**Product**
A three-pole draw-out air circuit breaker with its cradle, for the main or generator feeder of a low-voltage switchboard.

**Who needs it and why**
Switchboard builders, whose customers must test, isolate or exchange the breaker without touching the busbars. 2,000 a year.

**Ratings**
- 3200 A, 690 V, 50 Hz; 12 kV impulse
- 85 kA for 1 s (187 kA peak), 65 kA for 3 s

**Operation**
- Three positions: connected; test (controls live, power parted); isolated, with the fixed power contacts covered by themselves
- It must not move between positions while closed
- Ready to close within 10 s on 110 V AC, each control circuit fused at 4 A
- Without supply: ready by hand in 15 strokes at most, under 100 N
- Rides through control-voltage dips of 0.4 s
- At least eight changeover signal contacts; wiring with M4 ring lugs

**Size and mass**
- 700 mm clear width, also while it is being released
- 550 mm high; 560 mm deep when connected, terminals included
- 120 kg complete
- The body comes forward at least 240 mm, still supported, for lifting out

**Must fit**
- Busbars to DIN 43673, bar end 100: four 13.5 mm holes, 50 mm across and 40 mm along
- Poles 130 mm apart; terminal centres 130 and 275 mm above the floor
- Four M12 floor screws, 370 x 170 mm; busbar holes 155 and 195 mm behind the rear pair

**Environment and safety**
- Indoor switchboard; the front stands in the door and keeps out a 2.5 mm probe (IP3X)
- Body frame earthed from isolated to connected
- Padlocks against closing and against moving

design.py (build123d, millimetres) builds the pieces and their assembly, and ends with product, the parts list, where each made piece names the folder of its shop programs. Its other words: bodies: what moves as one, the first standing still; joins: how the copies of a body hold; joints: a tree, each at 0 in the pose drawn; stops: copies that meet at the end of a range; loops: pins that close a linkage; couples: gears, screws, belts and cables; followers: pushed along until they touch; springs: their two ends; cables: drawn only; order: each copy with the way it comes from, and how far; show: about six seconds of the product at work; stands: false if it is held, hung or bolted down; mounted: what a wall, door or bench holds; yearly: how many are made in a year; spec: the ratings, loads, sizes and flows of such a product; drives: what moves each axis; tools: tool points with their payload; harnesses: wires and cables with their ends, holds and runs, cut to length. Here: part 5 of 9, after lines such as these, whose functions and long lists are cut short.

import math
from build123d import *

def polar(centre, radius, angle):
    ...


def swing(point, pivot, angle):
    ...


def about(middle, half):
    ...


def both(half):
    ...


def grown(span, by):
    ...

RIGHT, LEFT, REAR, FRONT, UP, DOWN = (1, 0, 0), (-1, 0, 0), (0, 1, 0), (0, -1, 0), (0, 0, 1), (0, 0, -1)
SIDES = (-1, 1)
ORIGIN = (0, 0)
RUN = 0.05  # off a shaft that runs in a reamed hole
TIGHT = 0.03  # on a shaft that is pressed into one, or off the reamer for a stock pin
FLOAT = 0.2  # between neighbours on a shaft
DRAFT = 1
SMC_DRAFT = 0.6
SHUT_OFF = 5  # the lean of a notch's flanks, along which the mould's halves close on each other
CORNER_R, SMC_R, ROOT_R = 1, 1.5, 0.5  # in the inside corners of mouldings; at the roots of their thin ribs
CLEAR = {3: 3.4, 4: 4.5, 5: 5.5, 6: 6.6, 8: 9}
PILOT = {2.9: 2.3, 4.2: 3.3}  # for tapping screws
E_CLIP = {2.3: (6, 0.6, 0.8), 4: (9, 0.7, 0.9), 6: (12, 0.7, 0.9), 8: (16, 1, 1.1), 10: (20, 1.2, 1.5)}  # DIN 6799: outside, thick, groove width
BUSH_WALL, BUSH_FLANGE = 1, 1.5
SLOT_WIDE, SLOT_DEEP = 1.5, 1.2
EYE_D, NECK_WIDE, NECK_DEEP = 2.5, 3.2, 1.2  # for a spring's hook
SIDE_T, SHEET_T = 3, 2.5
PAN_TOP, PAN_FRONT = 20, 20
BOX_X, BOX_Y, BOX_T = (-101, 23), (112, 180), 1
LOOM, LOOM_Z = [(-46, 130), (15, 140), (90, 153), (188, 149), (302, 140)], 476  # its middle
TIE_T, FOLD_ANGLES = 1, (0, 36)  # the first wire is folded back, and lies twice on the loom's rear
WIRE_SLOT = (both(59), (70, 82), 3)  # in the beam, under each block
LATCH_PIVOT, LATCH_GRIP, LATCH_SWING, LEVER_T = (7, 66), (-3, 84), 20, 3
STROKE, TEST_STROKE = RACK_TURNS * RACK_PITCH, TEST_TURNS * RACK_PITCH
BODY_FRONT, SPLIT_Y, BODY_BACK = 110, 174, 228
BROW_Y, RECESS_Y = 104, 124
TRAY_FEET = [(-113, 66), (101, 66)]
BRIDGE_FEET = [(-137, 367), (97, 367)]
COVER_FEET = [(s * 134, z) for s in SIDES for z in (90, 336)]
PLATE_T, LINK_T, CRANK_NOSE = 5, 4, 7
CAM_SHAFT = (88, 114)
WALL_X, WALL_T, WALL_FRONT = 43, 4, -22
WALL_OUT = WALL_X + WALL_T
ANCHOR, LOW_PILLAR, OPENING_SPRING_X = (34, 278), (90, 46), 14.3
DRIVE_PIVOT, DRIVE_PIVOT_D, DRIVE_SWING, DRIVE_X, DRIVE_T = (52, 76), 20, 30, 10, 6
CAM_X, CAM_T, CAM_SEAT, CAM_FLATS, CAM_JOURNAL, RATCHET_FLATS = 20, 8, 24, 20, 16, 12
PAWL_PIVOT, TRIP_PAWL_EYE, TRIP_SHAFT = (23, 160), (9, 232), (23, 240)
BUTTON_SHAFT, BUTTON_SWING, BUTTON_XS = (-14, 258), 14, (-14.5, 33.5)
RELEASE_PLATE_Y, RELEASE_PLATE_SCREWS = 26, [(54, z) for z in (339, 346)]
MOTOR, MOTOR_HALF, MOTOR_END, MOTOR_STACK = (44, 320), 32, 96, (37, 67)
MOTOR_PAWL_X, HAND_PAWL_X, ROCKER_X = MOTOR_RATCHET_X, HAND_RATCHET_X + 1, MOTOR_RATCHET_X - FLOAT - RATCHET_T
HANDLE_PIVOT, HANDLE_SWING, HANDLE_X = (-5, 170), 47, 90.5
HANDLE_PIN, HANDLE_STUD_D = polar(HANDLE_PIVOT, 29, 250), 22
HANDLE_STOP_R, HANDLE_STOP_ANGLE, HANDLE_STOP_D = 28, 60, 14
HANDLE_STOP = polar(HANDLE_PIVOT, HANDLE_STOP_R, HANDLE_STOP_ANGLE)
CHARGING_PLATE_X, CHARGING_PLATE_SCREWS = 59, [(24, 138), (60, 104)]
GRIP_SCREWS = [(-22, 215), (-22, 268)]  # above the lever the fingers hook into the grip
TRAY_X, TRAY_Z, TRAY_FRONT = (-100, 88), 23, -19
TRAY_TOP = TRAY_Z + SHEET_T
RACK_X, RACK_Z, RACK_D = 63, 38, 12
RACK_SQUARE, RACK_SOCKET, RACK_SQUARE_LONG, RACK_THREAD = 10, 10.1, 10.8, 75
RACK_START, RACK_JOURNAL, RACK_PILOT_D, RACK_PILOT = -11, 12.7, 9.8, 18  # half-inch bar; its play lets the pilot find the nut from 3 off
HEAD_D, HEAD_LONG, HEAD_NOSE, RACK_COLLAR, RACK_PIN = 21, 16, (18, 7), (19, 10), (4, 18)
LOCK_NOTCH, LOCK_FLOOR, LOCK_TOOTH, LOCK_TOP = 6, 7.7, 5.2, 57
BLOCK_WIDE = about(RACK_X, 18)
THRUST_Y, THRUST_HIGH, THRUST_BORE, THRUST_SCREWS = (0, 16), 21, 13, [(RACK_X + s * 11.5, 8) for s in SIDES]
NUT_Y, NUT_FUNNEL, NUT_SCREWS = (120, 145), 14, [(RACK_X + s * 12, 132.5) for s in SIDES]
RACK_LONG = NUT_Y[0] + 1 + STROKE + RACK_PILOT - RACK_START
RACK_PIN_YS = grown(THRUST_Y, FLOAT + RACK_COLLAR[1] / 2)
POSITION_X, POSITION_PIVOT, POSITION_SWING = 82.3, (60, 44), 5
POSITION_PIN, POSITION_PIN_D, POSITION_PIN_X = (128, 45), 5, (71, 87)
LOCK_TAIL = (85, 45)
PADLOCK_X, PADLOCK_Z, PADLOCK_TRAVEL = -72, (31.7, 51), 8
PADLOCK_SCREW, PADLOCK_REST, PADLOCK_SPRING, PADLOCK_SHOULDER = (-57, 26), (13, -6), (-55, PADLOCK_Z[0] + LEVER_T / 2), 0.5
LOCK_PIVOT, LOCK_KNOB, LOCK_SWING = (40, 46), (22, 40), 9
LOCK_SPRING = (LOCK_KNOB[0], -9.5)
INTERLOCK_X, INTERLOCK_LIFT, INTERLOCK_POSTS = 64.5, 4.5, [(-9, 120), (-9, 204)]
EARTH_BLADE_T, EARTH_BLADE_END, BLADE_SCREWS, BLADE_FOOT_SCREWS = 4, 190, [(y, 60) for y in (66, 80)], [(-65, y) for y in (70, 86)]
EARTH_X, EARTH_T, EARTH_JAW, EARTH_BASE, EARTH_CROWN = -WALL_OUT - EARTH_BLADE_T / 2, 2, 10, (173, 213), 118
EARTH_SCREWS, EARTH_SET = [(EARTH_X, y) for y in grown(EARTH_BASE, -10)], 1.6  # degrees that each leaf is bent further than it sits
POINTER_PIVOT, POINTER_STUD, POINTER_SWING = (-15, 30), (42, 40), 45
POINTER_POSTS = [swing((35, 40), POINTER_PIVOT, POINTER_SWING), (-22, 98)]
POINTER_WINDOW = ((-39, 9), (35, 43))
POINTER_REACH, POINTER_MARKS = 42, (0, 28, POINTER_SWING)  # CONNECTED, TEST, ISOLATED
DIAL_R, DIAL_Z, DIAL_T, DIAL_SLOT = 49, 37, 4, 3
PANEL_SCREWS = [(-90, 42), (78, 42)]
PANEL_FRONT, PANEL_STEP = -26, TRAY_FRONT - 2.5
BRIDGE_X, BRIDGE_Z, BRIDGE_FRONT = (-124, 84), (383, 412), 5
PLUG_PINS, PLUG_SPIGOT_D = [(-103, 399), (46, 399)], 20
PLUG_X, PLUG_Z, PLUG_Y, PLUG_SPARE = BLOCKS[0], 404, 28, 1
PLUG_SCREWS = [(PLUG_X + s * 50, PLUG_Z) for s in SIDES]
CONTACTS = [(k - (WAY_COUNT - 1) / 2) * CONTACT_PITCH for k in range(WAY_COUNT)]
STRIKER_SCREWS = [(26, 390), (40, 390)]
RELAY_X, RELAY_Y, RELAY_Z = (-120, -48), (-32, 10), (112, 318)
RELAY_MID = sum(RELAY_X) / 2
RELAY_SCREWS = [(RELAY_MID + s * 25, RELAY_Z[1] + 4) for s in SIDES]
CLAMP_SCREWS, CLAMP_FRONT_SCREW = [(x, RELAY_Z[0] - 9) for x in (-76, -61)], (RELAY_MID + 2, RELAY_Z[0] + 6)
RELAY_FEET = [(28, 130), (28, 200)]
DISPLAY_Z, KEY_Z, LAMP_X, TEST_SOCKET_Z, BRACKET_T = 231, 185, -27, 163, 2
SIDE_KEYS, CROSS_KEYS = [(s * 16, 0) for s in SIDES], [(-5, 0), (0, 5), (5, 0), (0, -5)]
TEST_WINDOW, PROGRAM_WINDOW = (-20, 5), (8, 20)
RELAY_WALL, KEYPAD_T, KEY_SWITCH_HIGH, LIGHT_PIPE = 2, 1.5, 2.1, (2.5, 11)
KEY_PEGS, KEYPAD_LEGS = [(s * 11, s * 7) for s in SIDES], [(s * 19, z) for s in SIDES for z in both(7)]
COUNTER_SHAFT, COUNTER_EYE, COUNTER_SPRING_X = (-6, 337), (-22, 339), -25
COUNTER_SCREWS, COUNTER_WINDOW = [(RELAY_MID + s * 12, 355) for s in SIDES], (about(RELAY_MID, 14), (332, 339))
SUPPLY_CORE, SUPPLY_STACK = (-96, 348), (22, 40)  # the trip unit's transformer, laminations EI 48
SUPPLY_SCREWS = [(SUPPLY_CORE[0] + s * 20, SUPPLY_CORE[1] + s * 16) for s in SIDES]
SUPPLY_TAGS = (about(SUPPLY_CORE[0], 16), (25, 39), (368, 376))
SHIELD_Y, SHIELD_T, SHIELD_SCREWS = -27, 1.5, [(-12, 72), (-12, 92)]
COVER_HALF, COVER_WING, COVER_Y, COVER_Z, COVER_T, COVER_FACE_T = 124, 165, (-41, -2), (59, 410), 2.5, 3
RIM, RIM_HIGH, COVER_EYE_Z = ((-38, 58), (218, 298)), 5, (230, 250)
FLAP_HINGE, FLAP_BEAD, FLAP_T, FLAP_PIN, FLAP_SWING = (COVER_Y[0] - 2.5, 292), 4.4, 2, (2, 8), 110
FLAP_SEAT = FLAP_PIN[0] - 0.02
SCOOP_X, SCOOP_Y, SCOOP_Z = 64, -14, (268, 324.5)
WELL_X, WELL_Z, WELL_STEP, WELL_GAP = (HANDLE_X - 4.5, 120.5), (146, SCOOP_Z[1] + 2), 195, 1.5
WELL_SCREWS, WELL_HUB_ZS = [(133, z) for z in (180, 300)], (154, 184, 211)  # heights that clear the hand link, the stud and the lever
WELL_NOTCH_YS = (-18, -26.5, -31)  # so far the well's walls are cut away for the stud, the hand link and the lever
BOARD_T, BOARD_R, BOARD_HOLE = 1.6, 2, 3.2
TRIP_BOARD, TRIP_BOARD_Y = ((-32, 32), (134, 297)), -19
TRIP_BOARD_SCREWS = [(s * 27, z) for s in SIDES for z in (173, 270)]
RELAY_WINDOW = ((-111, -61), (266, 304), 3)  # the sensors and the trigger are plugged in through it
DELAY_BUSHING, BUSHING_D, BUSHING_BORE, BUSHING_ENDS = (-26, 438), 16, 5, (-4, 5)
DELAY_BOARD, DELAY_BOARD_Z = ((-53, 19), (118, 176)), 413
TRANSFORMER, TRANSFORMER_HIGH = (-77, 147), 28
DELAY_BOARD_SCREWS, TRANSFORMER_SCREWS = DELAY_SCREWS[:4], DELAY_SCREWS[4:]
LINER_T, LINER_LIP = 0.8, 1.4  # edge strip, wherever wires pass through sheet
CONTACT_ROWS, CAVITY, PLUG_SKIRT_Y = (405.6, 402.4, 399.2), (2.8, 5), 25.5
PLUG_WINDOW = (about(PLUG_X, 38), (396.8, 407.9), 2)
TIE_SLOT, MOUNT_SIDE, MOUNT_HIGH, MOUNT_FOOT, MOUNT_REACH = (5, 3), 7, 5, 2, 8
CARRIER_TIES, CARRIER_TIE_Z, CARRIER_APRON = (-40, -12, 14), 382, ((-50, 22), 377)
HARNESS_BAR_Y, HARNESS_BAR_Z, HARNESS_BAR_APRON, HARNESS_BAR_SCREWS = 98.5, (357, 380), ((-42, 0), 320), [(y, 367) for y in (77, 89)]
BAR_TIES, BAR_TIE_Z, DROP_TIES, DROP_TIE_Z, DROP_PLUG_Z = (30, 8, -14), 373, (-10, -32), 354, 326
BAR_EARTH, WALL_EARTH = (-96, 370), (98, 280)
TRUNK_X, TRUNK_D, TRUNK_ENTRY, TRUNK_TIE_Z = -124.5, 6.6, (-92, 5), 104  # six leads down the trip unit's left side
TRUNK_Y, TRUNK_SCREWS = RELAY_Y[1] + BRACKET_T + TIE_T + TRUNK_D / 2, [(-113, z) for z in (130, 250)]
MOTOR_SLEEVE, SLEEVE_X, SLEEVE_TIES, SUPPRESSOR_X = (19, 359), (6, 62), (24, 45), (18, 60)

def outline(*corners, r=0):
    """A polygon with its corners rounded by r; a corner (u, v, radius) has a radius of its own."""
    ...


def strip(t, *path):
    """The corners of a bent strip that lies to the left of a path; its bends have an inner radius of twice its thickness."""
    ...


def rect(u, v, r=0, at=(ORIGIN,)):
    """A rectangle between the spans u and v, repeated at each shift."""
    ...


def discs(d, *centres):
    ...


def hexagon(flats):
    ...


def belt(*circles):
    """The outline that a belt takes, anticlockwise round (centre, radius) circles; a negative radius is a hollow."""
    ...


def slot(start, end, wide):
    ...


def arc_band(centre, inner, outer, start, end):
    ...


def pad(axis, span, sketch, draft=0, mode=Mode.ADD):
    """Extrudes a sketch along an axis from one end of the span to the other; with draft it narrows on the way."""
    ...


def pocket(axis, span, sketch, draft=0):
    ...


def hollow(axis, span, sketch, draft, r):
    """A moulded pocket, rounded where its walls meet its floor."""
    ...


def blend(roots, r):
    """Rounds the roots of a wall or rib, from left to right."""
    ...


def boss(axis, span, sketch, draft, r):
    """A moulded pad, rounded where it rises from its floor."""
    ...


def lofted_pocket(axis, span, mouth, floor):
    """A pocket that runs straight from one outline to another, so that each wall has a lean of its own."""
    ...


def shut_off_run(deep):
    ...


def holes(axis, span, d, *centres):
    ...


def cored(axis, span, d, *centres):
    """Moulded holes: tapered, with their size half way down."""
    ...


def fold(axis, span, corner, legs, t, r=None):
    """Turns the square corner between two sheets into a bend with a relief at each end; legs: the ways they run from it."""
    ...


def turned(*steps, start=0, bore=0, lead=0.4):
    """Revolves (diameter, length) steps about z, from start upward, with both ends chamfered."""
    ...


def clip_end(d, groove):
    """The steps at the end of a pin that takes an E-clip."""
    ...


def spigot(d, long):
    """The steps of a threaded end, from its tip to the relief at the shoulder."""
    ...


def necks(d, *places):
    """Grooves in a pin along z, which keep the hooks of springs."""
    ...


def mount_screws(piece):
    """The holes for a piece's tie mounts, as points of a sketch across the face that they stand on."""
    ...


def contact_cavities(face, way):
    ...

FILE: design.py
def make_handle_grip():
    deep, wall = 22, 2.5
    with BuildPart() as grip:
        pad("x", (0, deep), outline((-36, 176, 20), (-31, 147), (-20, 147), (-19, 190), (-8, 204), (-8, 325), (-36, 325), r=4), DRAFT)
        fillet(grip.edges().group_by(Axis.X)[-1], 3)
        hollow("x", (0, deep - wall), outline((-33.5, 176, 18), (-28.9, 149.5), (-22.5, 149.5), (-21.5, 191), (-10.5, 205), (-10.5, 322.5), (-33.5, 322.5), r=2),
               DRAFT, 1)
        pad("x", (deep - wall, 0), discs(9, *GRIP_SCREWS), DRAFT)
        cored("x", (0, 19), PILOT[4.2], *GRIP_SCREWS)
    return grip.part


def make_handle_stud():
    with BuildPart() as stud:
        turned((14, WALL_T - FLOAT), (HANDLE_STUD_D, HANDLE_X - FLOAT - WALL_OUT), (14 - RUN, PLATE_T + 2 * FLOAT), *clip_end(14 - RUN, 10), start=FLOAT - WALL_T)
    return stud.part


def make_handle_stop():
    with BuildPart() as stud:
        turned((8, WALL_T - FLOAT), (HANDLE_STOP_D, HANDLE_X - FLOAT - WALL_OUT), (8, PLATE_T + 1), start=FLOAT - WALL_T)
    return stud.part


def make_charging_plate():
    """Ties the handle's stud and stop to the cam shaft, so that a hard pull does not bend the wall."""
    thick = (0, WALL_T)
    with BuildPart() as plate:
        pad("x", thick, belt((HANDLE_PIVOT, 17), (DRIVE_PIVOT, 13), (CAM_SHAFT, 16), (HANDLE_STOP, 12)))
        holes("x", thick, HANDLE_STUD_D + FLOAT, HANDLE_PIVOT)
        holes("x", thick, HANDLE_STOP_D + FLOAT, HANDLE_STOP, DRIVE_PIVOT)
        holes("x", thick, CAM_JOURNAL + 2 * BUSH_WALL, CAM_SHAFT)
        holes("x", thick, CLEAR[5], *CHARGING_PLATE_SCREWS)
    return plate.part


def make_handle_pin():
    with BuildPart() as pin:
        turned((12, 2), (8 - RUN, HANDLE_X - HAND_PAWL_X + FLOAT), (7 + TIGHT, PLATE_T), start=-2)
    return pin.part


def make_wall_post():
    with BuildPart() as post:
        turned((6, WALL_T - FLOAT), (8, HANDLE_X + PLATE_T + 1 - WALL_OUT), start=FLOAT - WALL_T, lead=0.6)
        necks(8, MOTOR_PAWL_X + PLATE_T / 2 - WALL_OUT, HANDLE_X + 3.5 - WALL_OUT)
    return post.part


# Racking gear


def make_tray():
    floor, face = (TRAY_Z, TRAY_TOP), (TRAY_FRONT, TRAY_FRONT + SHEET_T)
    long, wide = (-10, 100), grown(TRAY_X, -5)
    with BuildPart() as tray:
        pad("z", floor, rect(TRAY_X, long))
        pad("z", floor, rect(wide, (TRAY_FRONT, 0)))
        pad("y", face, outline((wide[0], TRAY_Z), (wide[1], TRAY_Z), (wide[1], 54, 2), (wide[0], 54, 2)))
        fold("x", wide, (TRAY_FRONT, TRAY_Z), (1, 1), SHEET_T)
        for s, x, (screw_x, screw_z) in zip(SIDES, TRAY_X, TRAY_FEET):
            low, high = about(screw_z, 10)
            pad("x", (x, x - s * SHEET_T), outline((long[0], TRAY_Z), (long[1], TRAY_Z), (long[1], low), (BODY_FRONT, low), (BODY_FRONT, high), (84, high, 4),
                                                   (60, 54, 4), (long[0], 54, 4)))
            fold("y", long, (x, TRAY_Z), (-s, 1), SHEET_T)
            root, end = x - s * SHEET_T, screw_x + s * 9
            pad("y", (BODY_FRONT - SHEET_T, BODY_FRONT), outline((root, low), (end, low, 3), (end, high, 3), (root, high)))
            fold("z", (low, high), (root, BODY_FRONT), (s, -1), SHEET_T)
        holes("y", (BODY_FRONT - SHEET_T, BODY_FRONT), CLEAR[6], *TRAY_FEET)
        pocket("z", floor, slot(POINTER_STUD, (POINTER_STUD[0], 120), 11))
        holes("z", floor, CLEAR[5], *THRUST_SCREWS)
        holes("z", floor, 5.1, POINTER_PIVOT, *POINTER_POSTS)
        holes("z", floor, 4 - TIGHT, LOCK_SPRING, PADLOCK_REST)
        holes("z", floor, 5, PADLOCK_SCREW, *BLADE_FOOT_SCREWS)
        holes("x", (TRAY_X[1] - SHEET_T, TRAY_X[1]), 5.1, POSITION_PIVOT)
        holes("x", (TRAY_X[0], TRAY_X[0] + SHEET_T), 3, *mount_screws("Tray"))
        pocket("y", face, rect(about(PADLOCK_X, LEVER_T / 2 + FLOAT), grown(PADLOCK_Z, FLOAT)))
        holes("y", face, 6.2, PADLOCK_SPRING)
        pocket("y", face, rect(*POINTER_WINDOW, 2))
        holes("y", face, 19, (RACK_X, RACK_Z))
        holes("y", face, 12, LOCK_KNOB)
        holes("y", face, 5.1, LOCK_PIVOT)
        holes("y", face, 3, *PANEL_SCREWS)
    return tray.part


def make_racking_screw():
    """M12, self-locking; a square for its head. After its stroke only its pilot is left in the nut, and the breaker can be drawn out."""
    with BuildPart() as screw:
        turned((RACK_JOURNAL, RACK_LONG - RACK_PILOT - RACK_THREAD), (RACK_D, RACK_THREAD), lead=1.2)
        root, r = RACK_LONG - RACK_PILOT - 1, RACK_PILOT_D / 2
        revolve(Plane.XZ * outline((0, root), (r, root), (r, RACK_LONG - 6), (r - 1, RACK_LONG), (0, RACK_LONG)), Axis.Z)
        for s in SIDES:
            pocket("z", (0, RACK_SQUARE_LONG), rect((s * RACK_SQUARE / 2, s * 8), both(8)))
            pocket("z", (0, RACK_SQUARE_LONG), rect(both(8), (s * RACK_SQUARE / 2, s * 8)))
        holes("x", both(8), RACK_PIN[0], *[(0, y - RACK_START) for y in RACK_PIN_YS])
    return screw.part


def make_racking_head(finished=True):
    """The crank's square goes 12 into it. Its one notch comes under the lock lever's tooth after whole turns, as the three positions do;
    it is pinned on in that one of its four ways which brings the notch up at CONNECTED"""
    long = (0, HEAD_LONG + HEAD_NOSE[1])
    with BuildPart() as head:
        turned((HEAD_D, HEAD_LONG), HEAD_NOSE, bore=RACK_SQUARE)
        if finished:
            pocket("z", long, rect(*[both(RACK_SOCKET / 2)] * 2))
            pocket("z", long, rect(both(LOCK_NOTCH / 2), (LOCK_FLOOR, HEAD_D)))
            holes("x", both(HEAD_D / 2), RACK_PIN[0], (0, RACK_COLLAR[1] / 2))
    return head.part


def make_racking_collar():
    """Takes the thrust of racking out"""
    with BuildPart() as collar:
        turned(RACK_COLLAR, bore=RACK_JOURNAL + 0.1)
        holes("x", both(RACK_COLLAR[0] / 2), RACK_PIN[0], (0, RACK_COLLAR[1] / 2))
    return collar.part


def make_thrust_block():
    """Its left end stands in a fork of the mechanism's wall, which takes the racking thrust"""
    high = (TRAY_TOP, TRAY_TOP + THRUST_HIGH)
    with BuildPart() as block:
        pad("y", THRUST_Y, rect((WALL_X, BLOCK_WIDE[1]), high))
        holes("y", THRUST_Y, THRUST_BORE, (RACK_X, RACK_Z))
        holes("z", high, CLEAR[5], *THRUST_SCREWS)
    return block.part


def make_racking_nut():
    with BuildPart() as nut:
        pad("y", NUT_Y, rect(BLOCK_WIDE, (PAN_TOP, PAN_TOP + 30)))
        holes("y", NUT_Y, RACK_D, (RACK_X, RACK_Z))
        pocket("y", (NUT_Y[0], NUT_Y[0] + 2), discs(NUT_FUNNEL, (RACK_X, RACK_Z)), 45)
        holes("z", (PAN_TOP, PAN_TOP + 12), 6, *NUT_SCREWS)
        holes("x", (BLOCK_WIDE[1], POSITION_PIN_X[0]), POSITION_PIN_D, POSITION_PIN)
    return nut.part


def make_lock_lever():
    """Its spring drops its square tooth into the racking head's notch, in line with its pivot, so that the crank can't cam it out:
    15 N m put 1.6 kN on it. The knob lifts it, and the position lever holds it up by its tail."""
    (end, under), (left, right) = LOCK_TAIL, about(RACK_X, LOCK_TOOTH / 2)
    floor, arch = RACK_Z + LOCK_FLOOR, RACK_Z + HEAD_D / 2 + 0.3
    tooth = [(left, arch, 0.3), (left, floor, 0.3), (right, floor, 0.3), (right, arch, 0.3)]
    with BuildPart() as lever:
        pad("y", (0, LEVER_T), outline((14, 35), (34, 35), (50, 41), (RACK_X - 5.5, arch), *tooth, (RACK_X + 5.5, arch), (RACK_X + 9, under), (end, under, 0.5),
                                       (end, under + 5), (RACK_X + 13, under + 5), (RACK_X + 7.5, LOCK_TOP), (56, LOCK_TOP), (48, 52), (38, 53), (14, 45), r=2))
        holes("y", (0, LEVER_T), 7, LOCK_PIVOT)
        holes("y", (0, LEVER_T), 4, LOCK_KNOB)
    return lever.part


def make_position_lever():
    """Its upper edge runs under a pin on the cradle. Only at CONNECTED, TEST and ISOLATED does a notch let the lock lever fall;
    one turn from any of them the lock is up and the breaker is held tripped"""
    (y, z), r = POSITION_PIN, POSITION_PIN_D / 2
    floor, half, nose = z - r - FLOAT, r + 0.5, (TRAY_FRONT + SHEET_T + 0.5, LOCK_TAIL[1] - FLOAT)

    def side(middle, s):
        """From a notch's floor up to the land, which lies level under the pin when the lever has swung."""
        return [(middle + s * half, floor, 0.5), swing((middle + s * half, z - r), POSITION_PIVOT, POSITION_SWING) + (0.3,)][::s]

    edge = [corner for stroke in (0, TEST_STROKE) for s in SIDES for corner in side(y + stroke, s)] + side(y + STROKE, -1)
    with BuildPart() as lever:
        pad("x", (0, LEVER_T), outline((*nose, 0.5), (nose[0] + 8, nose[1]), (POSITION_PIVOT[0] - 10, 52, 10), (POSITION_PIVOT[0] + 10, 52, 10), *edge, (y + STROKE + 3, floor),
                                       (y + STROKE + 12, 38), (y + STROKE + 12, 36, 0.5), (nose[0], 36, 2), r=1))
        holes("x", (0, LEVER_T), 7, POSITION_PIVOT)
    return lever.part


def make_padlock_slide():
    """Pulled out, it shows its eye, and its finger stands under the lock lever: with a padlock in the eye the breaker can't be racked."""
    (low, high), fin, back = PADLOCK_Z, about(PADLOCK_X, LEVER_T / 2), PADLOCK_SCREW[1] + PADLOCK_TRAVEL + 8
    plate, tongue, tip = (low, low + LEVER_T), about(PADLOCK_SPRING[0], 2.5), TRAY_FRONT + SHEET_T + 1
    finger, reach = about(PADLOCK_REST[0] + 0.5, 3.5), TRAY_FRONT + SHEET_T + FLOAT + PADLOCK_TRAVEL
    with BuildPart() as slide:
        pad("z", plate, outline((fin[0], PADLOCK_SHOULDER, 0), (tongue[0], PADLOCK_SHOULDER, 0), (tongue[0], tip), (tongue[1], tip), (tongue[1], PADLOCK_SHOULDER, 0),
                                (-49, PADLOCK_SHOULDER), (-49, 4), (finger[0], 4), (finger[0], reach), (finger[1], reach), (finger[1], 14, 3), (-49, 14, 3), (-49, back, 3),
                                (fin[0], back, 0), r=1))
        pad("x", fin, outline((PANEL_FRONT - 3, low), (back, low, 0), (back, high - 6), (8, high), (PANEL_FRONT - 3, high), r=2))
        fold("y", (PADLOCK_SHOULDER, back), (fin[0], low), (1, 1), LEVER_T)
        holes("x", fin, 6, (PANEL_FRONT + PADLOCK_TRAVEL - 3.5, (low + high) / 2))
        pocket("z", plate, slot((PADLOCK_SCREW[0], PADLOCK_SCREW[1] + 0.1), (PADLOCK_SCREW[0], PADLOCK_SCREW[1] + PADLOCK_TRAVEL - 0.1), 7 + FLOAT))
    return slide.part


def make_lock_knob():
    with BuildPart() as knob:
        turned(*spigot(4, 10), (6, 11), (8, 20), start=-10, lead=0.5)
    return knob.part


def make_interlock_slide():
    """The lock lever lifts it against a pin of the trip shaft: the breaker opens, and can't close, while it is racked"""
    thick, foot, head = (0, LEVER_T), LOCK_TOP, TRIP_SHAFT[1] - 1.5 - INTERLOCK_LIFT

    def lowered(point):
        return (point[0], point[1] - INTERLOCK_LIFT)

    with BuildPart() as slide:
        pad("x", thick, outline((-16, foot, 0.5), (-2, foot), (-2, head - 10), (9, head - 8), (9, head), (-16, head), r=2))
        pad("x", thick, slot(HANDLE_PIVOT, lowered(HANDLE_PIVOT), 31))
        pocket("x", thick, slot(HANDLE_PIVOT, lowered(HANDLE_PIVOT), 23))
        for point in INTERLOCK_POSTS:
            pocket("x", thick, slot(point, lowered(point), 7.1))
    return slide.part


def make_interlock_pillar():
    with BuildPart() as piece:
        long = INTERLOCK_X - FLOAT - WALL_OUT
        turned((6, WALL_T - FLOAT), (12, long), start=FLOAT - WALL_T, lead=0.6)
        holes("z", (long, long - 11), 5)
    return piece.part


def make_earth_spring():
    """A jaw that grips the breaker's blade with 50 N a side from before ISOLATED to CONNECTED, so that its frame is earthed first and last"""
    t, (root, back), high = EARTH_T, EARTH_BASE, (29, 51)
    knee, crown, lip = (EARTH_JAW, root - 6), (EARTH_BLADE_T / 2 - 0.2, EARTH_CROWN), (EARTH_JAW - 4, EARTH_CROWN - 10)
    with BuildPart() as spring:
        pad("z", (PAN_TOP, PAN_TOP + t), rect(about(EARTH_X, EARTH_JAW + t), EARTH_BASE))
        for s in SIDES:
            pad("z", high, outline(*[(EARTH_X + s * x, *rest) for x, *rest in strip(t, (EARTH_JAW, root), knee, crown, lip)]))
            pad("x", (EARTH_X + s * EARTH_JAW, EARTH_X + s * (EARTH_JAW + t)), rect(EARTH_BASE, (PAN_TOP, high[1])))
            fold("y", EARTH_BASE, (EARTH_X + s * (EARTH_JAW + t), PAN_TOP), (-s, 1), t, 2 * t)
        holes("z", (PAN_TOP, PAN_TOP + t), CLEAR[6], *EARTH_SCREWS)
    return spring.part


def make_earth_blade():
    """100 mm2 of copper, bolted to the mechanism and to the tray"""
    t, web, foot = EARTH_BLADE_T, about(EARTH_X, EARTH_BLADE_T / 2), (62, 94)
    with BuildPart() as blade:
        pad("x", web, outline((58, 38), (foot[0], 38, 0), (foot[0], TRAY_TOP, 0), (foot[1], TRAY_TOP, 0), (foot[1], 28, 0), (EARTH_BLADE_END, 28, 4), (EARTH_BLADE_END, 53, 4),
                              (102, 53), (90, 68), (58, 68), r=2))
        pad("z", (TRAY_TOP, TRAY_TOP + t), outline((web[1], foot[0]), (web[1], foot[1]), (-75, foot[1], 3), (-75, foot[0], 3)))
        fold("y", foot, (web[1], TRAY_TOP), (-1, 1), t)
        holes("x", web, CLEAR[6], *BLADE_SCREWS)
        holes("x", web, 11, LOW_PILLAR)
        holes("z", (TRAY_TOP, TRAY_TOP + t), CLEAR[5], *BLADE_FOOT_SCREWS)
    return blade.part


def make_position_pointer():
    """A stud on the cradle's floor swings it from ISOLATED through TEST to CONNECTED; drawn at the middle of its swing."""
    t = BRACKET_T
    arm = [swing(corner, ORIGIN, POINTER_SWING / 2) for corner in ((0, -6), (93, -3), (93, 6), (0, 6))]
    with BuildPart() as pointer:
        pad("z", (0, t), discs(22))
        pad("z", (0, t), outline(*arm, r=2))
        pad("z", (0, t), rect(both(3), (-POINTER_REACH, 0)))
        pad("y", (-POINTER_REACH, t - POINTER_REACH), rect(both(3), (0, 16)))
        fold("x", both(3), (-POINTER_REACH, 0), (1, 1), t)
        holes("z", (0, t), 7)
        holes("z", (0, t), EYE_D, swing((21.5, 2.5), ORIGIN, POINTER_SWING / 2))
    return pointer.part


def make_position_dial():
    """Its rim shows in the panel's window, and its notch is read against the ticks."""
    thick = (0, DIAL_T)
    with BuildPart() as dial:
        pad("z", thick, arc_band(ORIGIN, 35, DIAL_R, *about(-90, 48)))
        pocket("z", thick, rect(both(3), (-POINTER_REACH, DIAL_SLOT - POINTER_REACH)))
        pocket("z", thick, rect(both(1), about(-DIAL_R, 2)))
    return dial.part


def make_floor_stud():
    with BuildPart() as stud:
        turned((5, SHEET_T - FLOAT), (8, 11), start=FLOAT - SHEET_T, lead=0.5)
        necks(8, 3.2)
    return stud.part


def make_racking_panel():
    back, wall = TRAY_FRONT, 2
    face = (PANEL_FRONT, PANEL_FRONT + wall)
    ticks = [(polar(POINTER_PIVOT, POINTER_REACH, angle - POINTER_SWING / 2 - 90)[0], 0) for angle in POINTER_MARKS]
    with BuildPart() as panel:
        pad("y", (back, PANEL_FRONT), rect((-101, 86), (TRAY_Z, 58), 3), 2)
        fillet(panel.edges().group_by(Axis.Y)[0], 1)
        hollow("y", (back, face[1]), rect((-59.5, 84), (TRAY_Z + wall, 56), 1.5), 2, 0.8)
        boss("y", (face[1], back), discs(7, PANEL_SCREWS[1]), DRAFT, ROOT_R)
        hollow("y", (PANEL_FRONT, PANEL_STEP), rect((-103, -85), (TRAY_Z - 2, 60)), 2, CORNER_R)
        hollow("y", (PANEL_FRONT, back - wall), rect(about(PADLOCK_X, 10.5), (25.5, 55.5), 1.5), 2, CORNER_R)  # finger well
        pocket("y", (back - wall, back), rect(about(PADLOCK_X, LEVER_T / 2 + 0.5), grown(PADLOCK_Z, 0.5), 0.5))
        cored("y", (back, PANEL_FRONT), CLEAR[3], *PANEL_SCREWS)
        pocket("y", face, rect(*POINTER_WINDOW, 2))
        pocket("y", face, slot((LOCK_KNOB[0], LOCK_KNOB[1] - 3), LOCK_KNOB, 9))
        holes("y", face, 17, (RACK_X, RACK_Z))
        pocket("y", (PANEL_FRONT, PANEL_FRONT + 0.4), rect(both(0.6), (44.5, 49), at=ticks), 10)
    return panel.part


# Control plug


def make_plug_bridge():
    (low, high), web = BRIDGE_Z, (BRIDGE_FRONT, BRIDGE_FRONT + SHEET_T)
    foot = (BROW_Y - SHEET_T, BROW_Y)
    with BuildPart() as bridge:
        pad("y", web, rect(BRIDGE_X, BRIDGE_Z))
        for s, x, (screw_x, screw_z) in zip(SIDES, BRIDGE_X, BRIDGE_FEET):
            under, over = about(screw_z, 10)
            pad("x", (x, x - s * SHEET_T), outline((BRIDGE_FRONT, low), (44, low, 4), (72, under, 4), (BROW_Y, under), (BROW_Y, over), (90, over, 3),
                                                   (56, high, 4), (BRIDGE_FRONT, high)))
            fold("z", BRIDGE_Z, (x, BRIDGE_FRONT), (-s, 1), SHEET_T)
            root, end = x - s * SHEET_T, screw_x + s * 9
            pad("y", foot, outline((root, under), (end, under, 3), (end, over, 3), (root, over)))
            fold("z", (under, over), (root, BROW_Y), (s, -1), SHEET_T)
        holes("y", foot, CLEAR[6], *BRIDGE_FEET)
        holes("y", web, 8.1, *PLUG_PINS)
        holes("x", (BRIDGE_X[1] - SHEET_T, BRIDGE_X[1]), 4, *STRIKER_SCREWS)
        holes("x", BRIDGE_X, CLEAR[4], *HARNESS_BAR_SCREWS)
    return bridge.part


def tie_slots(places, upright=False):
    """Slots for cable ties 3.6 wide, round wires that run level or upright."""
    return rect(*[both(size / 2) for size in (TIE_SLOT[::-1] if upright else TIE_SLOT)], 1, at=places)


def make_harness_bar():
    """Stands between the bridge's arms, and holds the fixed end of the plug's loop and the three connectors"""
    (left, right), (low, high), ((first, last), hem) = grown(BRIDGE_X, -SHEET_T), HARNESS_BAR_Z, HARNESS_BAR_APRON
    back, front = HARNESS_BAR_Y + SHEET_T, HARNESS_BAR_SCREWS[0][0] - 6
    web = (HARNESS_BAR_Y, back)
    with BuildPart() as bar:
        pad("y", web, outline((left, low), (first, low, 2), (first, hem, 3), (last, hem, 3), (last, low, 2), (right, low), (right, high), (left, high)))
        for s, x in zip(SIDES, (left, right)):
            pad("x", (x, x - s * SHEET_T), outline((back, low), (back, high), (front, high, 3), (front, low, 3)))
            fold("z", HARNESS_BAR_Z, (x, back), (-s, -1), SHEET_T)
        holes("x", (left, right), 4, *HARNESS_BAR_SCREWS)
        holes("y", web, 4, BAR_EARTH)
        pocket("y", web, tie_slots([(x, 2 * BAR_TIE_Z - high - TIE_SLOT[1] / 2) for x in BAR_TIES]))
        pocket("y", web, tie_slots([(x + s * 4, DROP_TIE_Z) for x in DROP_TIES for s in SIDES], upright=True))
    return bar.part


def make_striker():
    """For position switches, which this cradle has not been given."""
    x, t = BRIDGE_X[1], BRACKET_T
    with BuildPart() as striker:
        pad("x", (x, x + t), outline((BRIDGE_FRONT, 384), (47, 384, 2), (47, 396, 2), (BRIDGE_FRONT, 396)))
        pad("y", (BRIDGE_FRONT, BRIDGE_FRONT + t), outline((x, 384), (124, 384, 2), (124, 414), (96, 414), (96, 396, 1), (x, 396)))
        fold("z", (384, 396), (x, BRIDGE_FRONT), (1, 1), t)
        pad("z", (414 - t, 414), rect((96, 124), (BRIDGE_FRONT, 20)))
        fold("x", (96, 124), (BRIDGE_FRONT, 414), (1, -1), t)
        holes("x", (x, x + t), CLEAR[4], *STRIKER_SCREWS)
    return striker.part


def make_plug_pin(closed=True):
    """Before or after its front end is spun over on the bridge."""
    tail, shoulder = (12, 1.2) if closed else (8, 2.7), PLUG_Y - BRACKET_T - PLUG_SPARE
    with BuildPart() as pin:
        turned(tail, (8, SHEET_T), (PLUG_SPIGOT_D, shoulder - BRIDGE_FRONT - SHEET_T), (8 - RUN, PLUG_Y + TEST_STROKE - shoulder), *clip_end(8 - RUN, 6), start=-tail[1])
    return pin.part


def make_plug_carrier():
    """The plug's wires are tied along its apron, so that they do not flex at their crimps."""
    web, wide, ((first, last), hem) = (PLUG_Y - BRACKET_T, PLUG_Y), grown(BRIDGE_X, -5), CARRIER_APRON
    with BuildPart() as carrier:
        pad("y", web, outline((wide[0], 387, 2), (first, 387, 2), (first, hem, 3), (last, hem, 3), (last, 387, 2), (wide[1], 387, 2), (wide[1], 416), (wide[0], 416)))
        pad("z", (416 - BRACKET_T, 416), rect(wide, (12, PLUG_Y)))
        fold("x", wide, (PLUG_Y, 416), (-1, -1), BRACKET_T)
        holes("y", web, 8.2, *PLUG_PINS)
        holes("y", web, 3, *PLUG_SCREWS)
        pocket("y", web, rect(*PLUG_WINDOW))
        pocket("y", web, tie_slots([(x, 2 * CARRIER_TIE_Z - hem + TIE_SLOT[1] / 2) for x in CARRIER_TIES]))
    return carrier.part


def make_control_plug():
    with BuildPart() as plug:
        pad("y", (PLUG_Y, 50), rect(about(PLUG_X, 41), about(PLUG_Z, 6)))
        chamfer(plug.edges().group_by(Axis.Y)[-1], 1.5)
        pad("y", (PLUG_Y, PLUG_Y + 4), rect(about(PLUG_X, 55), about(PLUG_Z, 7), 2))
        holes("y", (PLUG_Y, PLUG_Y + 4), CLEAR[3], *PLUG_SCREWS)
        pocket("z", (PLUG_Z + 7, PLUG_Z + 4), rect(both(2.8), (PLUG_Y + 1.5, 39), at=[(PLUG_X + x, 0) for x in CONTACTS]))
        pad("y", (PLUG_Y, PLUG_SKIRT_Y), rect(*[grown(span, -0.3) for span in PLUG_WINDOW[:2]], PLUG_WINDOW[2]))  # keeps the wires off the carrier's edges
        contact_cavities(PLUG_SKIRT_Y, 1)
    return plug.part

# Trip unit, counter and front cover


def make_relay_bracket():
    """Carries the trip unit, its transformer and the counter; its top ear lies on the release plate's foot."""
    back, left, right = RELAY_Y[1], RELAY_X[0], -54
    web = (back, back + BRACKET_T)
    ears = [*[(-WALL_OUT, y + 8, about(z, 14)) for y, z in RELAY_FEET], (-WALL_OUT - BOX_T, 60, (334, 351))]
    with BuildPart() as bracket:
        pad("y", web, outline((left, RELAY_Z[0]), (-102, RELAY_Z[0]), (-102, 97), (right, 97), (right, 353, 0), (-62, 360), (-70, 360, 1), (-70, 370),
                              (-82, 370), (-82, 360, 1), (-105, 360), (-105, 338), (left, 338), r=3))
        for x, end, (low, high) in ears:
            pad("y", web, rect((-60, x), (low, high)))
            pad("x", (x - BRACKET_T, x), outline((back, low), (end, low, 3), (end, high, 3), (back, high)))
            fold("z", (low, high), (x, back), (-1, 1), BRACKET_T)
        holes("x", (right, -WALL_OUT), CLEAR[5], *RELAY_FEET)
        holes("x", (right, -WALL_OUT), CLEAR[3], *RELEASE_PLATE_SCREWS)
        holes("y", web, CLEAR[3], *SUPPLY_SCREWS)
        holes("y", web, 3, *RELAY_SCREWS, *CLAMP_SCREWS, *COUNTER_SCREWS, *TRUNK_SCREWS, *mount_screws("Relay bracket"))
        pocket("y", web, rect(*RELAY_WINDOW))
        pocket("y", web, tie_slots([(TRUNK_ENTRY[0] + s * 4.5, TRUNK_TIE_Z) for s in SIDES], upright=True))
    return bracket.part


def make_relay_clamp():
    """The trip unit stands on it, behind its lip."""
    t, (front, back), top = SHIELD_T, RELAY_Y, RELAY_Z[0]
    lip, leg = (RELAY_MID - 27, -54), (-82, -54)
    with BuildPart() as clamp:
        pad("z", (top - t, top), outline((lip[0], front - t), (lip[1], front - t), (leg[1], back), (leg[0], back), (leg[0], -8, 3), (lip[0], -8, 3)))
        pad("y", (front - t, front), outline((lip[0], top - t), (lip[1], top - t), (lip[1], top + 11, 2), (lip[0], top + 11, 2)))
        fold("x", lip, (front - t, top - t), (1, 1), t, 1)
        pad("y", (back - t, back), outline((leg[0], top), (leg[1], top), (leg[1], top - 14, 2), (leg[0], top - 14, 2)))
        fold("x", leg, (back, top), (-1, -1), t, 1)
        holes("y", (front - t, back), CLEAR[3], CLAMP_FRONT_SCREW, *CLAMP_SCREWS)
    return clamp.part


def make_relay_case():
    (front, back), wall = RELAY_Y, RELAY_WALL
    face, sockets = (front, front + wall), [(RELAY_MID, TEST_SOCKET_Z)]
    bosses = [(RELAY_MID + x, z) for x, z in TRIP_BOARD_SCREWS]
    with BuildPart() as case:
        pad("y", (back, front), rect(RELAY_X, RELAY_Z, 3), SMC_DRAFT)
        fillet(case.edges().group_by(Axis.Y)[0], 1.2)
        for x, z in RELAY_SCREWS:
            pad("y", (back, back - wall), slot((x, z), (x, RELAY_Z[1] - 1), 8), DRAFT)
        pad("y", (front, front - 3), rect(about(RELAY_MID, 32), about(DISPLAY_Z, 33), 2), 10)
        pad("y", (front, front - 1), rect(grown(PROGRAM_WINDOW, 2), both(6), 1, at=sockets), 10)
        hollow("y", (back, front + wall), rect(grown(RELAY_X, -wall), grown(RELAY_Z, -wall), 1.5), SMC_DRAFT, 0.6)
        pocket("y", (front + wall, front - 1), rect(about(RELAY_MID, 29.5), about(DISPLAY_Z, 30.5), 1), 10)
        pocket("y", (back, TRUNK_ENTRY[1] - 4.5), rect(about(TRUNK_ENTRY[0], 5), about(RELAY_Z[0], 4)), SHUT_OFF)
        cored("y", (back, back - wall), CLEAR[3], *RELAY_SCREWS)
        pad("y", (front + wall, front + 9), discs(5.8, CLAMP_FRONT_SCREW), DRAFT)
        cored("y", (front + 9, front), PILOT[2.9], CLAMP_FRONT_SCREW)
        pocket("y", (front - 3, front - 2.4), rect(about(RELAY_MID, 25), about(DISPLAY_Z, 27.5), 2), 30)
        pocket("y", (front - 3, front - 1), rect(about(RELAY_MID, 21), about(DISPLAY_Z, 23.5), 1))
        holes("y", face, 14.6, (RELAY_MID, KEY_Z))
        pocket("y", face, rect(about(RELAY_MID, 2.8), about(KEY_Z, 4.3), 1.3, at=SIDE_KEYS))
        holes("y", face, LIGHT_PIPE[0] - 0.09, (RELAY_MID + LAMP_X, KEY_Z))
        pad("y", (front + wall, front + wall + 2.5), discs(2 + TIGHT, *[(RELAY_MID + x, KEY_Z + z) for x, z in KEY_PEGS]))
        for window in (TEST_WINDOW, PROGRAM_WINDOW):
            pocket("y", (front - 1, front + wall), rect(window, both(3), 1, at=sockets))
        pad("y", (front + wall, TRIP_BOARD_Y), discs(6.6, *bosses), DRAFT)
        cored("y", (TRIP_BOARD_Y, front + wall), PILOT[2.9], *bosses)
    return case.part


def make_display():
    with BuildPart() as display:
        pad("y", (0, 4), rect(both(25), both(27), 1))
        pad("y", (0, -1.5), rect(both(20.8), both(23.3), 1))
    return display.part


def make_keypad():
    """Two keys and a four-way rocker, each with a pip over its switch; four legs stand on the board."""
    board = TRIP_BOARD_Y - RELAY_Y[0] - RELAY_WALL
    with BuildPart() as keypad:
        pad("y", (0, KEYPAD_T), rect(both(22), both(10), 2))
        pad("y", (0, -4), discs(14), 3)
        pad("y", (0, -4), rect(both(2.5), both(4), 1, at=SIDE_KEYS), 3)
        pad("y", (-4, -5), rect(both(6), both(1.5)), 3)
        pad("y", (-4, -5), rect(both(1.5), both(6)), 3)
        pad("y", (KEYPAD_T, board - KEY_SWITCH_HIGH - FLOAT), discs(3.6, *SIDE_KEYS, *CROSS_KEYS), 3)
        pad("y", (KEYPAD_T, board), discs(3.6, *KEYPAD_LEGS), 3)
        holes("y", (0, KEYPAD_T), 2, *KEY_PEGS)
    return keypad.part


def make_counter():
    back, side = RELAY_Y[1], RELAY_MID + 20
    screws = [(-25, COUNTER_SHAFT[1]), *[(5, COUNTER_SHAFT[1] + s * 10) for s in SIDES]]
    with BuildPart() as counter:
        pad("y", (-30, back), rect(about(RELAY_MID, 20), (323, 351), 2))
        pad("y", (back - 2, back), rect(about(RELAY_MID, 18), (345, 359), 2))
        pad("x", (side, side + 4), discs(11, COUNTER_SHAFT))
        pad("x", (side, side + 0.5), discs(4, *screws))
        pocket("x", (side + 0.5, side - 0.3), rect(both(1.3), both(0.3), at=screws))
        pocket("y", (-30, -27), rect(*COUNTER_WINDOW))
        holes("x", (side + 4, RELAY_MID), 5.1, COUNTER_SHAFT)
        holes("y", (back - 2, back), CLEAR[3], *COUNTER_SCREWS)
    return counter.part


def make_counter_wheels():
    with BuildPart() as wheels:
        pad("y", (-29.5, -27), rect(*COUNTER_WINDOW))
        fillet(wheels.edges().filter_by(Axis.X).group_by(Axis.Y)[0], 2)
        pocket("y", (-30, -28), rect(about(RELAY_MID, 0.4), COUNTER_WINDOW[1], at=[(5.6 * (k - 1.5), 0) for k in range(4)]))
    return wheels.part


def make_counter_arm():
    """A slit clamp on the counter's shaft, with a grooved hexagon post for the spring."""
    (y, z), clamp = COUNTER_SHAFT, (-59, -52)
    with BuildPart() as arm:
        pad("x", clamp, rect(about(y, 5), (z - 12, z + 5), 1.5))
        pocket("x", clamp, rect(about(y, 0.5), (z - 12, z)))
        pad("y", (y - 7, y - 5), discs(5, (sum(clamp) / 2, z - 7.5)))
        pad("x", (RELAY_MID, clamp[1] + 1), discs(5, COUNTER_SHAFT))
        pad("x", (clamp[1] - 3, clamp[1]), belt((COUNTER_SHAFT, 4.5), (COUNTER_EYE, 4)))
        pad("x", (clamp[1], COUNTER_SPRING_X + 3), discs(3.4, COUNTER_EYE))
        for span in ((clamp[1], COUNTER_SPRING_X - NECK_WIDE / 2), (COUNTER_SPRING_X + NECK_WIDE / 2, COUNTER_SPRING_X + 4)):
            pad("x", span, Pos(COUNTER_EYE) * hexagon(6))
    return arm.part


def make_supply_core():
    x, z = SUPPLY_CORE
    with BuildPart() as core:
        pad("y", SUPPLY_STACK, rect(about(x, 24), about(z, 20), 1))
        pocket("y", SUPPLY_STACK, rect(about(x, 16), about(z, 12)))
        holes("y", SUPPLY_STACK, CLEAR[3], *[(u, v) for u, _ in SUPPLY_SCREWS for _, v in SUPPLY_SCREWS])
    return core.part


def make_supply_coil():
    x, z = SUPPLY_CORE
    with BuildPart() as coil:
        pad("z", about(z, 12), rect(about(x, 16), grown(SUPPLY_STACK, 8), 7))
    return coil.part


def make_supply_tag_cover():
    wide, deep, high = SUPPLY_TAGS
    with BuildPart() as cover:
        pad("z", high, rect(wide, deep, 1.5))
        fillet(cover.edges().group_by(Axis.Z)[-1], 1)
    return cover.part


def make_cover_screw():
    """The cover's wing lies between its shoulder and a clip, so that it comes away with the cover."""
    long, neck, head = BROW_Y - COVER_Y[1], COVER_T + FLOAT, 3.5
    top = long + neck + E_CLIP[8][2] + head
    with BuildPart() as screw:
        turned(*spigot(6, 8), (12, long), (9, neck), (8, E_CLIP[8][2]), (9, head), start=-8, lead=0.6)
        pocket("z", (top, top - SLOT_DEEP), rect(both(5), both(SLOT_WIDE / 2)))
    return screw.part


def handle_well(wall=0):
    """Narrow beside the handle's hub, and wider where the grip's screws pass."""
    (left, right), (low, high), step, hub = grown(WELL_X, wall), grown(WELL_Z, wall), WELL_STEP - wall, HANDLE_X - WELL_GAP - wall
    right -= wall / 4
    return outline((hub, low), (right, low), (right, high), (left, high), (left, step), (hub, step))


def make_front_cover():
    """Its windows stand over what they serve."""
    (front, back), t = COVER_Y, COVER_T
    face, middle, window = (front, front + COVER_FACE_T), sum(BUTTON_XS) / 2, WELL_X[0]
    lever = HANDLE_X + PLATE_T + WELL_GAP
    with BuildPart() as cover:
        pad("y", (back, back - t), rect(both(COVER_WING), COVER_Z, 3))
        pad("y", (back - t, front), rect(both(COVER_HALF), COVER_Z, 4), DRAFT)
        fillet(cover.edges().group_by(Axis.Y)[0], 1.2)
        for s in SIDES:  # coves at the wings' roots
            root = (s * COVER_HALF, back - t)
            wall = polar(root, t, -90 - s * DRAFT)
            pad("z", grown(COVER_Z, -5), outline((*root, CORNER_R), wall, (root[0] - s, back - 1), (root[0] + s * t, root[1])))
        hollow("y", (back, face[1]), rect(both(COVER_HALF - t), grown(COVER_Z, -t), 2), DRAFT, 0.8)
        boss("y", (front, front - RIM_HIGH), rect(*RIM, 4), DRAFT, ROOT_R)  # rim that guards the buttons
        hollow("y", (front - RIM_HIGH, front), rect(*[grown(span, -t) for span in RIM], 2), DRAFT, ROOT_R)
        holes("x", RIM[0], FLAP_SEAT, FLAP_HINGE)
        boss("y", (front, front - 13), rect(about(middle, 1.5), COVER_EYE_Z, 1), DRAFT, CORNER_R)  # padlock eye
        holes("x", about(middle, 2), 5.5, (front - 8.4, sum(COVER_EYE_Z) / 2))
        # A scoop lets the fingers in behind the handle's grip
        low, high = grown(SCOOP_Z, t)
        boss("y", (face[1], SCOOP_Y + t), outline((SCOOP_X - t, low, 4 + t), (window, low), (window, high), (SCOOP_X - t, high, 4 + t)), DRAFT, CORNER_R)
        # The handle lies in a well, whose floor is slid in behind it
        pad("y", (back, face[1]), handle_well(t), -SMC_DRAFT)
        blend([edge for edge in cover.edges(Select.LAST) if abs(edge.center().Y - face[1]) < 0.01 and window - 2 * t < edge.center().X < WELL_X[1] - 5], ROOT_R)
        pocket("y", (front, back), handle_well(), SMC_DRAFT)
        under, beside, (link, stud, _) = WELL_Z[0] - 10, window - 10, WELL_HUB_ZS
        first, second, sill = WELL_NOTCH_YS
        pocket("x", (beside, lever - 2), outline((back, under), (back, stud), (first, stud - shut_off_run(back - first)),
                                                 (first, link + shut_off_run(first - second)), (second, link), (second, under)))
        run = shut_off_run(back - sill)
        lofted_pocket("y", (back, sill), rect((lever - 3 - run, WELL_X[1] + 0.3), (under, WELL_Z[0] + 1 + run)), rect((lever - 3, WELL_X[1]), (under, WELL_Z[0] + 1)))
        hollow("y", (front, SCOOP_Y), rect((SCOOP_X, window + 10), SCOOP_Z, 4), DRAFT, CORNER_R)
        pocket("y", face, rect(about(RELAY_MID, 33), (150, 312), 2))
        pocket("y", face, rect(about(RELAY_MID, 16), (330, 341), 1))
        pocket("y", face, rect(both(14), (228, 251), 2, at=[(x, 0) for x in BUTTON_XS]))
        pocket("y", face, rect(both(13), (276, 290), 1, at=[(x + 2, 0) for x in BUTTON_XS]))
        pocket("y", (back, WALL_FRONT - 2), rect((-WALL_OUT - 4.5, INTERLOCK_X + 11.5), about(COVER_Z[0], 7)), SHUT_OFF)  # clears the mechanism
        holes("y", (back, back - t), 9.5, *COVER_FEET)
        holes("y", (back, back - t), CLEAR[4], *WELL_SCREWS)
    return cover.part


def make_well_floor():
    """Shuts the handle's well, so that neither finger nor wire reaches the motor and its gears; only the handle's hub passes it"""
    thick, (_, stud, hub), lever = (COVER_Y[1], COVER_Y[1] + COVER_T), WELL_HUB_ZS, HANDLE_X + PLATE_T + WELL_GAP
    left, right, low, high = WELL_X[0] - COVER_T, WELL_SCREWS[0][0] + 8, WELL_Z[0] + 4, WELL_Z[1] + COVER_T
    with BuildPart() as floor:
        pad("y", thick, outline((left, high, 2), (right, high, 3), (right, low, 3), (lever + 3, low, 1), (lever + 3, stud, 1), (lever, stud, 1), (lever, hub, 1),
                                (left, hub, 2)), DRAFT)
        pad("y", (thick[1], thick[1] + 8.5), discs(8.5, *WELL_SCREWS), SMC_DRAFT)
        cored("y", (thick[0], thick[1] + 8.5), PILOT[4.2], *WELL_SCREWS)
    return floor.part


def make_button_flap():
    """Hangs over both buttons; the cover's eye stands through it, and a padlock there keeps it shut."""
    (y, z), wide, low = FLAP_HINGE, grown(RIM[0], -COVER_T - 0.5), RIM[1][0] + COVER_T + 1
    with BuildPart() as flap:
        left, right = grown(wide, -1)
        pad("y", (y, y - FLAP_T), outline((left, low, 2), (right, low, 2), (right, z), (left, z)), DRAFT)
        pad("x", wide, discs(FLAP_BEAD, FLAP_HINGE))
        pad("y", (y - FLAP_T, y - 3 * FLAP_T), rect(about(sum(wide) / 2, 15), (low + 1, low + 2.6), 0.5), DRAFT)  # finger lip
        pocket("y", (y - FLAP_T, y), rect(about(sum(BUTTON_XS) / 2, 2.2), grown(COVER_EYE_Z, 2), 1), DRAFT)
        for x, s in zip(wide, SIDES):
            holes("x", (x, x - s * 6), FLAP_PIN[0] + 0.1, FLAP_HINGE)
    return flap.part


# Boards and harness


def bare_board(size, screws):
    pad("z", (0, BOARD_T), rect(*size, BOARD_R))
    holes("z", (0, BOARD_T), BOARD_HOLE, *screws)


def make_trip_board():
    with BuildPart() as board:
        bare_board(TRIP_BOARD, TRIP_BOARD_SCREWS)
    return board.part


def make_delay_board():
    with BuildPart() as board:
        bare_board(DELAY_BOARD, DELAY_BOARD_SCREWS)
    return board.part


def make_transformer():
    x, y = TRANSFORMER
    with BuildPart() as transformer:
        pad("z", (0, TRANSFORMER_HIGH), rect(about(x, 20.5), about(y, 17.5), 2))
        pad("z", (0, BOARD_T), slot(*TRANSFORMER_SCREWS, 10))
        holes("z", (0, BOARD_T), BOARD_HOLE, *TRANSFORMER_SCREWS)
    return transformer.part


def make_tie_mount():
    """A tie passes under its bridge either way"""
    half, tunnel = MOUNT_SIDE / 2, (1.5, 3.5)
    with BuildPart() as mount:
        pad("z", (0, MOUNT_FOOT), slot(ORIGIN, (MOUNT_REACH, 0), MOUNT_SIDE))
        pad("z", (0, MOUNT_HIGH), rect(both(half), both(half), 0.5))
        for axis in "xy":
            pocket(axis, both(half), rect(both(2), tunnel))
        holes("z", (0, MOUNT_FOOT), CLEAR[3], (MOUNT_REACH, 0))
    return mount.part


def liner(opening, sheet):
    """Edge strip, sprung into an opening in a sheet that lies from z = 0 upward; its ends meet in the middle of one side."""
    *spans, r = opening
    lip, seat, bore = [rect(*[grown(span, by) for span in spans], r + by) for by in (LINER_LIP, 0, -LINER_T)]
    with BuildPart() as strip_round:
        pad("z", grown((0, sheet), LINER_T), seat)
        pad("z", (0, -LINER_T), lip)
        pad("z", (sheet, sheet + LINER_T), lip)
        pocket("z", grown((0, sheet), LINER_T), bore)
        pocket("z", grown((0, sheet), LINER_T), rect(about(sum(spans[0]) / 2, 0.25), about(spans[1][0], 2 * LINER_LIP)))
    return strip_round.part


def make_slot_liner():
    return liner(WIRE_SLOT, SHEET_T)


def make_window_liner():
    return liner(RELAY_WINDOW, BRACKET_T)


def make_cable_bushing():
    """Split, so that it closes on the wires after their plug has passed the hole."""
    outer, inner = BUSHING_ENDS
    with BuildPart() as bushing:
        turned((BUSHING_D + 3, -outer), (BUSHING_D, inner), start=outer, bore=BUSHING_BORE, lead=0.6)
    return bushing.part


def make_trunk_clip():
    outside, reach = TRUNK_D / 2 + TIE_T, TRUNK_SCREWS[0][0] - TRUNK_X
    with BuildPart() as clip:
        pad("z", both(4.5), discs(2 * outside))
        pad("y", (-outside, TIE_T - outside), outline((0, -4.5), (reach + 4.5, -4.5, 3), (reach + 4.5, 4.5, 3), (0, 4.5)))
        holes("z", both(4.5), TRUNK_D)
        holes("y", (-outside, 0), CLEAR[3], (reach, 0))
    return clip.part


def make_motor_sleeve():
    """Shrunk over the chokes in the motor's two leads."""
    with BuildPart() as sleeve:
        pad("x", SLEEVE_X, discs(11))
        fillet(sleeve.edges().filter_by(GeomType.CIRCLE), 2)
    return sleeve.part


def make_motor_suppressor():
    y, z = MOTOR_SLEEVE
    with BuildPart() as board:
        pad("z", about(z, BOARD_T / 2), rect(SUPPRESSOR_X, (y + 5.5, 44), 1))
        pocket("z", about(z, BOARD_T / 2), rect(both(2.7), (y, y + 7), at=[(x, 0) for x in SLEEVE_TIES]))
        pad("z", (MOTOR[1] + MOTOR_HALF, z + 3), discs(6, (32, 39)))
    return board.part


def loom_place(x):
    """On the harness's middle at x: z runs along the harness, and y up."""
    start, end = (Vector(*point, LOOM_Z) for point in next(((a, b) for a, b in zip(LOOM, LOOM[1:]) if x <= b[0]), LOOM[-2:]))
    way = (end - start).normalized()
    return Plane(start + way * (x - start.X) / way.X, x_dir=Vector(UP).cross(way), z_dir=way)
